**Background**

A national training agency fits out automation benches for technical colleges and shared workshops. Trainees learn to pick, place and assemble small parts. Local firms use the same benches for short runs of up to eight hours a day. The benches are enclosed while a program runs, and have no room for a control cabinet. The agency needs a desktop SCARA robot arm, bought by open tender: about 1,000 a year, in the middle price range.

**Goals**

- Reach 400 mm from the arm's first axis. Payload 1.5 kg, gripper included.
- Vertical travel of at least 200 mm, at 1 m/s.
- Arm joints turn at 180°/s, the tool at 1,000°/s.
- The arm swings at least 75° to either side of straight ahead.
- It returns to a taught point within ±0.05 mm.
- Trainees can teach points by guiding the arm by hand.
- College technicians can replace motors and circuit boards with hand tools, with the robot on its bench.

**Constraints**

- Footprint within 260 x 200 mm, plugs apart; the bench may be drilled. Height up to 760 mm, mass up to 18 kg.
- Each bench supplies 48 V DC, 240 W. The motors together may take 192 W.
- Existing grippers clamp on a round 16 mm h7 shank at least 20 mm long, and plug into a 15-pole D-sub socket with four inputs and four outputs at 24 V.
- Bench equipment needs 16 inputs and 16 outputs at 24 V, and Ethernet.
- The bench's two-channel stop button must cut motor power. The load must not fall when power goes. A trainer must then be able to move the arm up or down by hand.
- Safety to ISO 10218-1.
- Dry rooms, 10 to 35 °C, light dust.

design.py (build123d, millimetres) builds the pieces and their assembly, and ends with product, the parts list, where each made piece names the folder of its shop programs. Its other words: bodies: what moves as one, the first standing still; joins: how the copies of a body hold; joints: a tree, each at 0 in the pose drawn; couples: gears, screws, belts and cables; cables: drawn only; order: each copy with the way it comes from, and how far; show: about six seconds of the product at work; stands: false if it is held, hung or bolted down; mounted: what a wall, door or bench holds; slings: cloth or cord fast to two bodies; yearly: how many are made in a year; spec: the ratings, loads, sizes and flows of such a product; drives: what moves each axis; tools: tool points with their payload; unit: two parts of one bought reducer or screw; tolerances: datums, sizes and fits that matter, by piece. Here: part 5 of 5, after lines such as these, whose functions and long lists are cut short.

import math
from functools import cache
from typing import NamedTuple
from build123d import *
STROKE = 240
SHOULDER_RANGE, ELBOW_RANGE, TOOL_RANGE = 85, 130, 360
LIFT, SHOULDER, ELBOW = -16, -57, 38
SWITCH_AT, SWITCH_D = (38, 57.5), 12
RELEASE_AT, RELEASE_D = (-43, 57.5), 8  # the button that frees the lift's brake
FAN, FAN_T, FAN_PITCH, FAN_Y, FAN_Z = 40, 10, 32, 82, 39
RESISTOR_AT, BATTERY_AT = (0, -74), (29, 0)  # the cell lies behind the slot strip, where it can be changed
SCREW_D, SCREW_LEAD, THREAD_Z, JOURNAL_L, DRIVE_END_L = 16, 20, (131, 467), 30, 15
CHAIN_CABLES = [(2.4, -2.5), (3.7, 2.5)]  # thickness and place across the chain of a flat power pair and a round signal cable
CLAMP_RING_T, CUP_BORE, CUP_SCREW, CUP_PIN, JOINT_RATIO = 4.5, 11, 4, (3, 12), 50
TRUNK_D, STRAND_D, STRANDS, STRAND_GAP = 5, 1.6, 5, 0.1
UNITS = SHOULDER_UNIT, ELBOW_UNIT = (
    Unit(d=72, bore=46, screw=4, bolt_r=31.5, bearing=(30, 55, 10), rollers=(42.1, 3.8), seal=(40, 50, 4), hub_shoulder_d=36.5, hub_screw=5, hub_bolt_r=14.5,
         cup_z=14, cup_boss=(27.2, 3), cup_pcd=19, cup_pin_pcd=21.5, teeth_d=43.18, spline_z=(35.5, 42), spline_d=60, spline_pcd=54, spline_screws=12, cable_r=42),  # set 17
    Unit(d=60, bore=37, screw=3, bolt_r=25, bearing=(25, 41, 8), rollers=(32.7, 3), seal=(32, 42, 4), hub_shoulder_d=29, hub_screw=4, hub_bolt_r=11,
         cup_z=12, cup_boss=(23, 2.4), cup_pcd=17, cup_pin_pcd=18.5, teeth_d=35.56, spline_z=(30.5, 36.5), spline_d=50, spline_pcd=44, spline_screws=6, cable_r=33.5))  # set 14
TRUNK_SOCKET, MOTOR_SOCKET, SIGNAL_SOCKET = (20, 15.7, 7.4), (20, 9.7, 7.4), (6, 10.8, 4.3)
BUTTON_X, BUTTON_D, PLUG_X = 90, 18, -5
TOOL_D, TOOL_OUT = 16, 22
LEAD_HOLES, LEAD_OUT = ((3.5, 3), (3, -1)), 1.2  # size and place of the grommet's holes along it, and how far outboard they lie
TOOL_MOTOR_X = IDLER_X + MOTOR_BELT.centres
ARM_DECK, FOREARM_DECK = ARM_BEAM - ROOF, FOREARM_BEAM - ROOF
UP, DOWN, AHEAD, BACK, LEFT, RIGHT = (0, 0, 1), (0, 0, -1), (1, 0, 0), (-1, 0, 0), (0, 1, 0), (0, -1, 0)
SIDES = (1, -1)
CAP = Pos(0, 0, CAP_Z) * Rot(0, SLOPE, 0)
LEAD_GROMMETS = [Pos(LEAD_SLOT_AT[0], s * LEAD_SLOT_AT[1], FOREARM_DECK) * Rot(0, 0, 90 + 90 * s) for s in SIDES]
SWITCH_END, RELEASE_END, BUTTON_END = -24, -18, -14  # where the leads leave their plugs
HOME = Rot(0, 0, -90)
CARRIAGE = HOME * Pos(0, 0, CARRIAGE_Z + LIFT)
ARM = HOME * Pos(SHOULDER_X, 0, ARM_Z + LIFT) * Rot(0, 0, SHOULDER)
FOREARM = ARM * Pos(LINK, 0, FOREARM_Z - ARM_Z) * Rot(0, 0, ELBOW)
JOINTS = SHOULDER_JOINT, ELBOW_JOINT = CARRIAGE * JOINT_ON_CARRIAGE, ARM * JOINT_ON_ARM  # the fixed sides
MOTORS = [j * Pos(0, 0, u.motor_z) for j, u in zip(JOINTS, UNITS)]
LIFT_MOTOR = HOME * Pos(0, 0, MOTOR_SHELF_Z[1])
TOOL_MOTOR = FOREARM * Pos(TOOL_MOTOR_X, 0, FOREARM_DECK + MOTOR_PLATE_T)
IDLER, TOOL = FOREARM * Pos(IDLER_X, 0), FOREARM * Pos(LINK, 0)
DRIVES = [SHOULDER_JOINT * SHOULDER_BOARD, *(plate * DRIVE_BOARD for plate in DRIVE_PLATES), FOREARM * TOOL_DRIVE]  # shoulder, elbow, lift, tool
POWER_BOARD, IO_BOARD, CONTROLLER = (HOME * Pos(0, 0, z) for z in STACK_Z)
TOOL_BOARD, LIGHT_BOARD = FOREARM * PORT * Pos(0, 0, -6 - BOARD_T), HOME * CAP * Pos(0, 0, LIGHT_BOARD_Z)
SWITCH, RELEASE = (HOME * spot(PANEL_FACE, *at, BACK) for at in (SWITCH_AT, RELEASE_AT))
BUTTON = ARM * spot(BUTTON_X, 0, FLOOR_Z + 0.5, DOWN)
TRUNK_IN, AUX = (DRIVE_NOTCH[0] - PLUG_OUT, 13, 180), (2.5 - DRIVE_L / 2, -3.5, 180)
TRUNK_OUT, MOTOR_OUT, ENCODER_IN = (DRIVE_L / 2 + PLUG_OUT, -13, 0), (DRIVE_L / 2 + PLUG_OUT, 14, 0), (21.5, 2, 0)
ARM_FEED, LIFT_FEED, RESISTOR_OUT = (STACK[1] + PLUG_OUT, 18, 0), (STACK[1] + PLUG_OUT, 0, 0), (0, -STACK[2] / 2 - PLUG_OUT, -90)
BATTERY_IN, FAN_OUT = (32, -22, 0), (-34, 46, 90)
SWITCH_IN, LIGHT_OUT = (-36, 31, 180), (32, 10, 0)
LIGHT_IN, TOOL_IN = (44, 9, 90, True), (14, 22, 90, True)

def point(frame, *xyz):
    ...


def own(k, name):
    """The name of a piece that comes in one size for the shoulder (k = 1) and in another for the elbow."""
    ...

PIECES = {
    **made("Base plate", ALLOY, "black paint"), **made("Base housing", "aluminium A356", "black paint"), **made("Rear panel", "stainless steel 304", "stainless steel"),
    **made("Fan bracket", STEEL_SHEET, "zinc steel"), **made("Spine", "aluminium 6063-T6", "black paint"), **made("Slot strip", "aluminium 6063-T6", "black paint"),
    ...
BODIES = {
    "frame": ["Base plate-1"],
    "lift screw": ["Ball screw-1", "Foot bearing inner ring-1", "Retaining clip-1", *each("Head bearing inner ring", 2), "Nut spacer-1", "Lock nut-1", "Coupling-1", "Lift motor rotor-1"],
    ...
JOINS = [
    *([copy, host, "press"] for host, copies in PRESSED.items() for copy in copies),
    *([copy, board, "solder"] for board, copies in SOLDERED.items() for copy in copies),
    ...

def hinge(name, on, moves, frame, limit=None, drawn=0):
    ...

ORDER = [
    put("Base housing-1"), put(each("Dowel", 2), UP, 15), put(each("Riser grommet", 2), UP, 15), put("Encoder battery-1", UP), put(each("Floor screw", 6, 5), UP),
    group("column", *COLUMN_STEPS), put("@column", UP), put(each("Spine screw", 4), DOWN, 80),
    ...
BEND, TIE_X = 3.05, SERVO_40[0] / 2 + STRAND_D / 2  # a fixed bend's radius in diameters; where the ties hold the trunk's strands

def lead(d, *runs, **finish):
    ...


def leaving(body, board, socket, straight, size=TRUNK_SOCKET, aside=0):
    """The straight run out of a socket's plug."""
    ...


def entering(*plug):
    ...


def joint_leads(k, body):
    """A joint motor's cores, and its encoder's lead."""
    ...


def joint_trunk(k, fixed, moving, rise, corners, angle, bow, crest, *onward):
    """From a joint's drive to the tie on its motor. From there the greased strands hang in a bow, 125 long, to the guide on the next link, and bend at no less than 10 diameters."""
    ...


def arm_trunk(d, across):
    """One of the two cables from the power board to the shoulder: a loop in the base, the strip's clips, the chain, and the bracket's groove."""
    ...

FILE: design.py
def through_grommet(side, hole, low, high):
    """Up through one of the holes of a lead grommet, between two heights in the forearm."""
    return "forearm", FOREARM * LEAD_GROMMETS[SIDES.index(side)], *((LEAD_HOLES[hole][1], -LEAD_OUT, z - FOREARM_DECK) for z in (low, high))


CORES = [(1, "red plastic"), (-1, "black plastic")]
# Rails. 48 V, 5 A: an outside supply, the inlet and a fuse of 6.3 A. 24 V and 5 V: converters on the power board, which take 0.7 A of that and which the power switch
# turns on and off. Each board makes its own 3.3 V. 48 V for the motors, which the drives hold to 4 A in all: through a blocking diode and two force-guided relays in series,
# one for each channel of the outside stop button. The first charges the bus through 50 ohm, then the second closes; the controller starts only when it reads both as open.
# Each drive has 200 uF beside its bridges, good for 6 A of ripple (the lift makes 3.9 A at its rating); with the power board's cans the bus has 1.1 mF.
# A chopper puts what the motors return, up to 420 W, into the braking resistor at 54 V. It takes its 12 V and its reference from the motors' bus itself, so it stays on guard
# when the supply is lost or switched off; a suppressor stands behind it. The cell and each supply that leaves the robot have their own fuse.
# RUN, 24 V: through a second contact of each relay. It feeds the lift brake's coil and enables every drive's gate driver, so a stop closes the brake at once, whatever the bus
# or a processor does; the drives read it, brake their axes, and lose their gates 0.15 s later.
# The release button on the rear panel opens the lift's brake for as long as it is held, from the 24 V ahead of the relays, while the motors stay cut off. With no supply at all,
# 24 V from the battery case that comes in the box, plugged into the I/O terminal, does the same.
# A relay on Servo drive-3 shorts the lift motor's windings through its two break contacts. Its coil is fed along with that drive's gates, so the short closes only after
# these are lost, and the drive waits 50 ms for it to open before it gives the motor current. While the coil is fed, the release button is blocked.
# The trunk has eight cores: 48 V and its return (0.75 mm2); 24 V, RUN, their return, the encoder battery and a CAN pair. In the chain these are a flat pair and
# a round signal cable for continuous flexing, bent at 11 and 7.5 times their thickness. Across shoulder and elbow they are five loose strands of fine wire in fluoropolymer:
# the two power cores and three twisted pairs. A capacitor on each drive keeps its encoder's count while a trunk plug is out.
# Lift motor (6 A, 12 A peak), its encoder, its 24 V brake and the release button: Servo drive-3, on the lift trunk.
# Shoulder and elbow motors (3 A, 7 A peak) and encoders: Servo drive-1 and -2, on the arm trunk; the guide button is read by Servo drive-2.
# Tool motor (1.6 A, 3.5 A peak) and encoder: Servo drive-4, which passes 24 V and CAN on to the tool board.
# Fan (24 V) and encoder battery (3.6 V): power board. Power switch (the converters' enable line) and status light (5 V): controller board.
CABLES = [
    *(arm_trunk(*member) for member in CHAIN_CABLES),
    *joint_trunk(0, "carriage", "inner arm", 11.5, [(TIE_X, 0, 130)], SHOULDER, -3, 60, ("inner arm", ARM, (SHOULDER_UNIT.cable_r, 0, 11), (80, 15, 13), (105, 15, 14.5)),
                 entering("inner arm", DRIVES[1], TRUNK_IN, 39.5)),
    *joint_trunk(1, "inner arm", "forearm", 10, [(0, -28, 115), (TIE_X + 3, -21, 113), (TIE_X + 0.5, 0, 113)], ELBOW, -34, 47, ("forearm", FOREARM, (ELBOW_UNIT.cable_r, 0, 30.5), (88, -4, 30.5)),
                 entering("forearm", DRIVES[3], TRUNK_IN, 14.5)),
    lead(TRUNK_D, leaving("frame", POWER_BOARD, LIFT_FEED, 15.5),  # lift trunk
         ("frame", HOME, (56, -70, 21.3), (56, -70, 57.5), (-54, -2, 57.5), (-54, -2, 110)), entering("frame", DRIVES[2], TRUNK_IN, 80)),
    *joint_leads(0, "carriage"), *joint_leads(1, "inner arm"),
    lead(4, leaving("frame", DRIVES[2], MOTOR_OUT, 10), ("frame", LIFT_MOTOR, (-47, -33, 20), (-47, -33, 54), (-5, -33, 54))),
    lead(3, leaving("frame", DRIVES[2], ENCODER_IN, 10, SIGNAL_SOCKET), ("frame", LIFT_MOTOR, (-54, 2, -70), (-54, 2, 20), (-35, 0, 85), (-31, 0, 105.5))),
    lead(3, leaving("frame", DRIVES[2], AUX, 12, SIGNAL_SOCKET, 2.5), ("frame", HOME, (-54, -32.5, 369.5)), ("frame", LIFT_MOTOR, (-54, -32.5, 86), (-5, -32.5, 86))),  # brake
    *(lead(1.2, ("frame", RELEASE, (0, s, RELEASE_END)), ("frame", HOME, *((x, y, RELEASE_AT[1] - s) for x, y in ((-57.5, RELEASE_AT[0]), (-58, 2.6 + 0.7 * s))), (-58, 2.6 + 0.7 * s, 100), (-60, -8 + s, 200)),
           entering("frame", DRIVES[2], AUX, 40, SIGNAL_SOCKET, -0.7 * s - 1.2), finish=colour) for s, colour in CORES),
    # The tool drive's leads turn back over it, so that the lid can be lowered
    lead(3.5, leaving("forearm", DRIVES[3], MOTOR_OUT, 11), ("forearm", FOREARM, (-3.5, -18.5, 33.5), (30, -20, 33.5), (95, -17, 19), (112, -18, 15)), through_grommet(-1, 0, 15, 83.5),
         ("forearm", FOREARM, (TOOL_MOTOR_X - 5, -24, 83.5))),
    lead(3, leaving("forearm", DRIVES[3], ENCODER_IN, 9.5, SIGNAL_SOCKET), ("forearm", FOREARM, (20, -14, 25), (70, -14, 25), (95, -17, 25), (110, -18, 21)), through_grommet(-1, 1, 21, 70),
         ("forearm", FOREARM, (126, 0, 90), (126, 0, 107), (TOOL_MOTOR_X - 22, 0, 107))),
    lead(3, leaving("forearm", DRIVES[3], TRUNK_OUT, 9.5), ("forearm", FOREARM, (-2, 18, 31), (70, 17, 31), (105, 17, 21)), through_grommet(1, 1, 21, 130),  # tool port
         entering("forearm", TOOL_BOARD, TOOL_IN, 24, SIGNAL_SOCKET)),
    lead(3, leaving("frame", CONTROLLER, LIGHT_OUT, 32, SIGNAL_SOCKET),
         ("frame", HOME, (64, -14, 57.5), (-53, 3.5, 57.5), (-53, 3.5, 85), (-54, 30, 200), (-46, 42, 592), (28, 44, 592)),
         ("frame", HOME * CAP, (53, 28, -30), (50, 27, -5)), entering("frame", LIGHT_BOARD, LIGHT_IN, 17, SIGNAL_SOCKET)),
    *(lead(1.2, ("inner arm", BUTTON, (s, 0, BUTTON_END)),
           ("inner arm", ARM, (BUTTON_X + s, 0, 20.5 + s), (55, -5, 20.5 + s), (55, -16, 20.5 + s), (110, -16, 20.5 + s), (135, AUX[1], 20.5 + s)),
           entering("inner arm", DRIVES[1], AUX, 23.5 - s, SIGNAL_SOCKET, 0.7 * s), finish=colour) for s, colour in CORES),
    *(lead(1.2, ("frame", SWITCH, (0, -s, SWITCH_END)), ("frame", HOME, *((x, y, SWITCH_AT[1] + s) for x, y in ((-51, SWITCH_AT[0]), (-51, 85), (-42 - s, 85)))),
           entering("frame", CONTROLLER, SWITCH_IN, 6 + s, SIGNAL_SOCKET, s), finish=colour) for s, colour in CORES),
    *(lead(1.2, leaving("frame", POWER_BOARD, FAN_OUT, 41 + s, SIGNAL_SOCKET, s), ("frame", HOME, (-FAN / 2, FAN_Y + FAN_T / 2 + s, 24)), finish=colour) for s, colour in CORES),
    *(lead(1.2, leaving("frame", POWER_BOARD, BATTERY_IN, 8 + s, SIGNAL_SOCKET, -s),
           ("frame", HOME, *((40 + s, y, z) for y, z in ((-22 - s, 30), (-70, 30), (-70, 42), (12, 42))), (48 + s, 15.3, 55), (48 + s, 15.3, 79), (42.5 + s, 13, 87 + s), (42.5, 26.5 * s, 82),
            (BATTERY_AT[0] + 8.5, 26.5 * s, 82)), finish=colour) for s, colour in CORES),
    *(lead(2, leaving("frame", POWER_BOARD, RESISTOR_OUT, 6.8, MOTOR_SOCKET, 2 * s),
           ("frame", HOME * Pos(*RESISTOR_AT), (42 * s, 12.7, 21.3), (42 * s, 0, 18), (33 * s, 0, 18))) for s in SIDES),
]
LOWEST, HIGHEST = -STROKE - LIFT, -LIFT
product = {
    "name": "Desktop SCARA robot arm, 400 reach, 1.5 kg",
    "yearly": 1000,
    "pieces": PIECES,
    "bodies": BODIES,
    "joins": JOINS,
    "joints": [
        {"name": "lift", "type": "slide", "on": "frame", "moves": "carriage", "at": point(CARRIAGE, 0, 0, 0), "axis": list(UP), "range": [LOWEST, HIGHEST]},
        hinge("shoulder", "carriage", "inner arm", JOINTS[0], SHOULDER_RANGE, SHOULDER),
        hinge("elbow", "inner arm", "forearm", JOINTS[1], ELBOW_RANGE, ELBOW),
        hinge("tool", "forearm", "tool shaft", TOOL, TOOL_RANGE),
        hinge("lift screw", "frame", "lift screw", LIFT_MOTOR),
        hinge("shoulder rotor", "carriage", "shoulder rotor", MOTORS[0]),
        hinge("elbow rotor", "inner arm", "elbow rotor", MOTORS[1]),
        hinge("idler", "forearm", "idler", IDLER * Pos(0, 0, FOREARM_DECK)),
        hinge("tool rotor", "forearm", "tool rotor", TOOL_MOTOR),
    ],
    "couples": [
        {"follows": "lift screw", "drive": "lift", "ratio": -360 / SCREW_LEAD, "between": ["Ball screw-1", "Ball nut-1"], "unit": True},
        {"follows": "shoulder rotor", "drive": "shoulder", "ratio": -JOINT_RATIO, "between": ["Shoulder wave generator-1", "Shoulder flexspline-1"], "unit": True},
        {"follows": "elbow rotor", "drive": "elbow", "ratio": -JOINT_RATIO, "between": ["Wave generator-1", "Flexspline-1"], "unit": True},
        {"follows": "idler", "drive": "tool", "between": ["Small idler pulley-1", "Tool pulley-1"], "belt": "Tool belt-1"},
        {"follows": "tool rotor", "drive": "idler", "between": ["Motor pulley-1", "Large idler pulley-1"], "belt": "Motor belt-1"},
    ],
    # The lift gives 0.64 N m on a lead of 20 at 90%, and 80 N of that holds arm and payload; downward its drive gives no more than the rated 180 N, so the tool presses with 260 N at most.
    # The shoulder has 0.32 N m at 50 to 1 and 75%, which brings the loaded, straight arm (0.5 kg m2) to full speed in 0.15 s. The elbow's drive holds its current to what
    # the reducer is rated for. The tool has 0.16 N m at 9 to 1 and 90%.
    "drives": [
        {"joint": "lift", "by": ["Lift motor stator-1", "Lift motor rotor-1"], "rated": 180, "peak": 360, "speed": 1000, "brake": True},
        {"joint": "shoulder", "by": ["Joint motor stator-1", "Joint motor rotor-1"], "rated": 12, "peak": 28, "speed": 180},
        {"joint": "elbow", "by": ["Joint motor stator-2", "Joint motor rotor-2"], "rated": 5.4, "peak": 18, "speed": 180},
        {"joint": "tool", "by": ["Tool motor stator-1", "Tool motor rotor-1"], "rated": 1.3, "peak": 2.8, "speed": 1000},
    ],
    "tools": [{"on": "Tool shaft-1", "at": point(TOOL, 0, 0, -TOOL_OUT), "payload_kg": 1.5}],
    "slings": [["Cable chain-1", "frame", "carriage"]],
    "cables": CABLES,
    "order": ORDER,
    "show": [
        {"move": {"lift": -190}, "seconds": 0.8},
        {"move": {"lift": -40}, "seconds": 0.7},
        {"move": {"shoulder": 120, "elbow": 40, "tool": 180}, "seconds": 1.4},
        {"move": {"lift": -200}, "seconds": 0.7},
        {"move": {"lift": 0}, "seconds": 0.7},
        {"move": {"shoulder": 70, "elbow": -130, "tool": -200}, "seconds": 1.3},
        {"move": {"shoulder": 0, "elbow": 0, "tool": 0}, "seconds": 1.1},
    ],
    # Hub and clamp ring get their pin holes as one, through the holes of their own flexspline; the three are marked, and stay a set
    "tolerances": {"together": [[own(k, "Output hub"), own(k, "Clamp ring")] for k in (1, 2)]},
    "stands": False,
    "mounted": ["Base plate-1"],
    "spec": {"grams": 15700, "size": [None, None, 687], "volts": 48, "watts": 192, "loads": [{"on": "Tool shaft-1", "newtons": 15, "way": list(DOWN)}]},
}
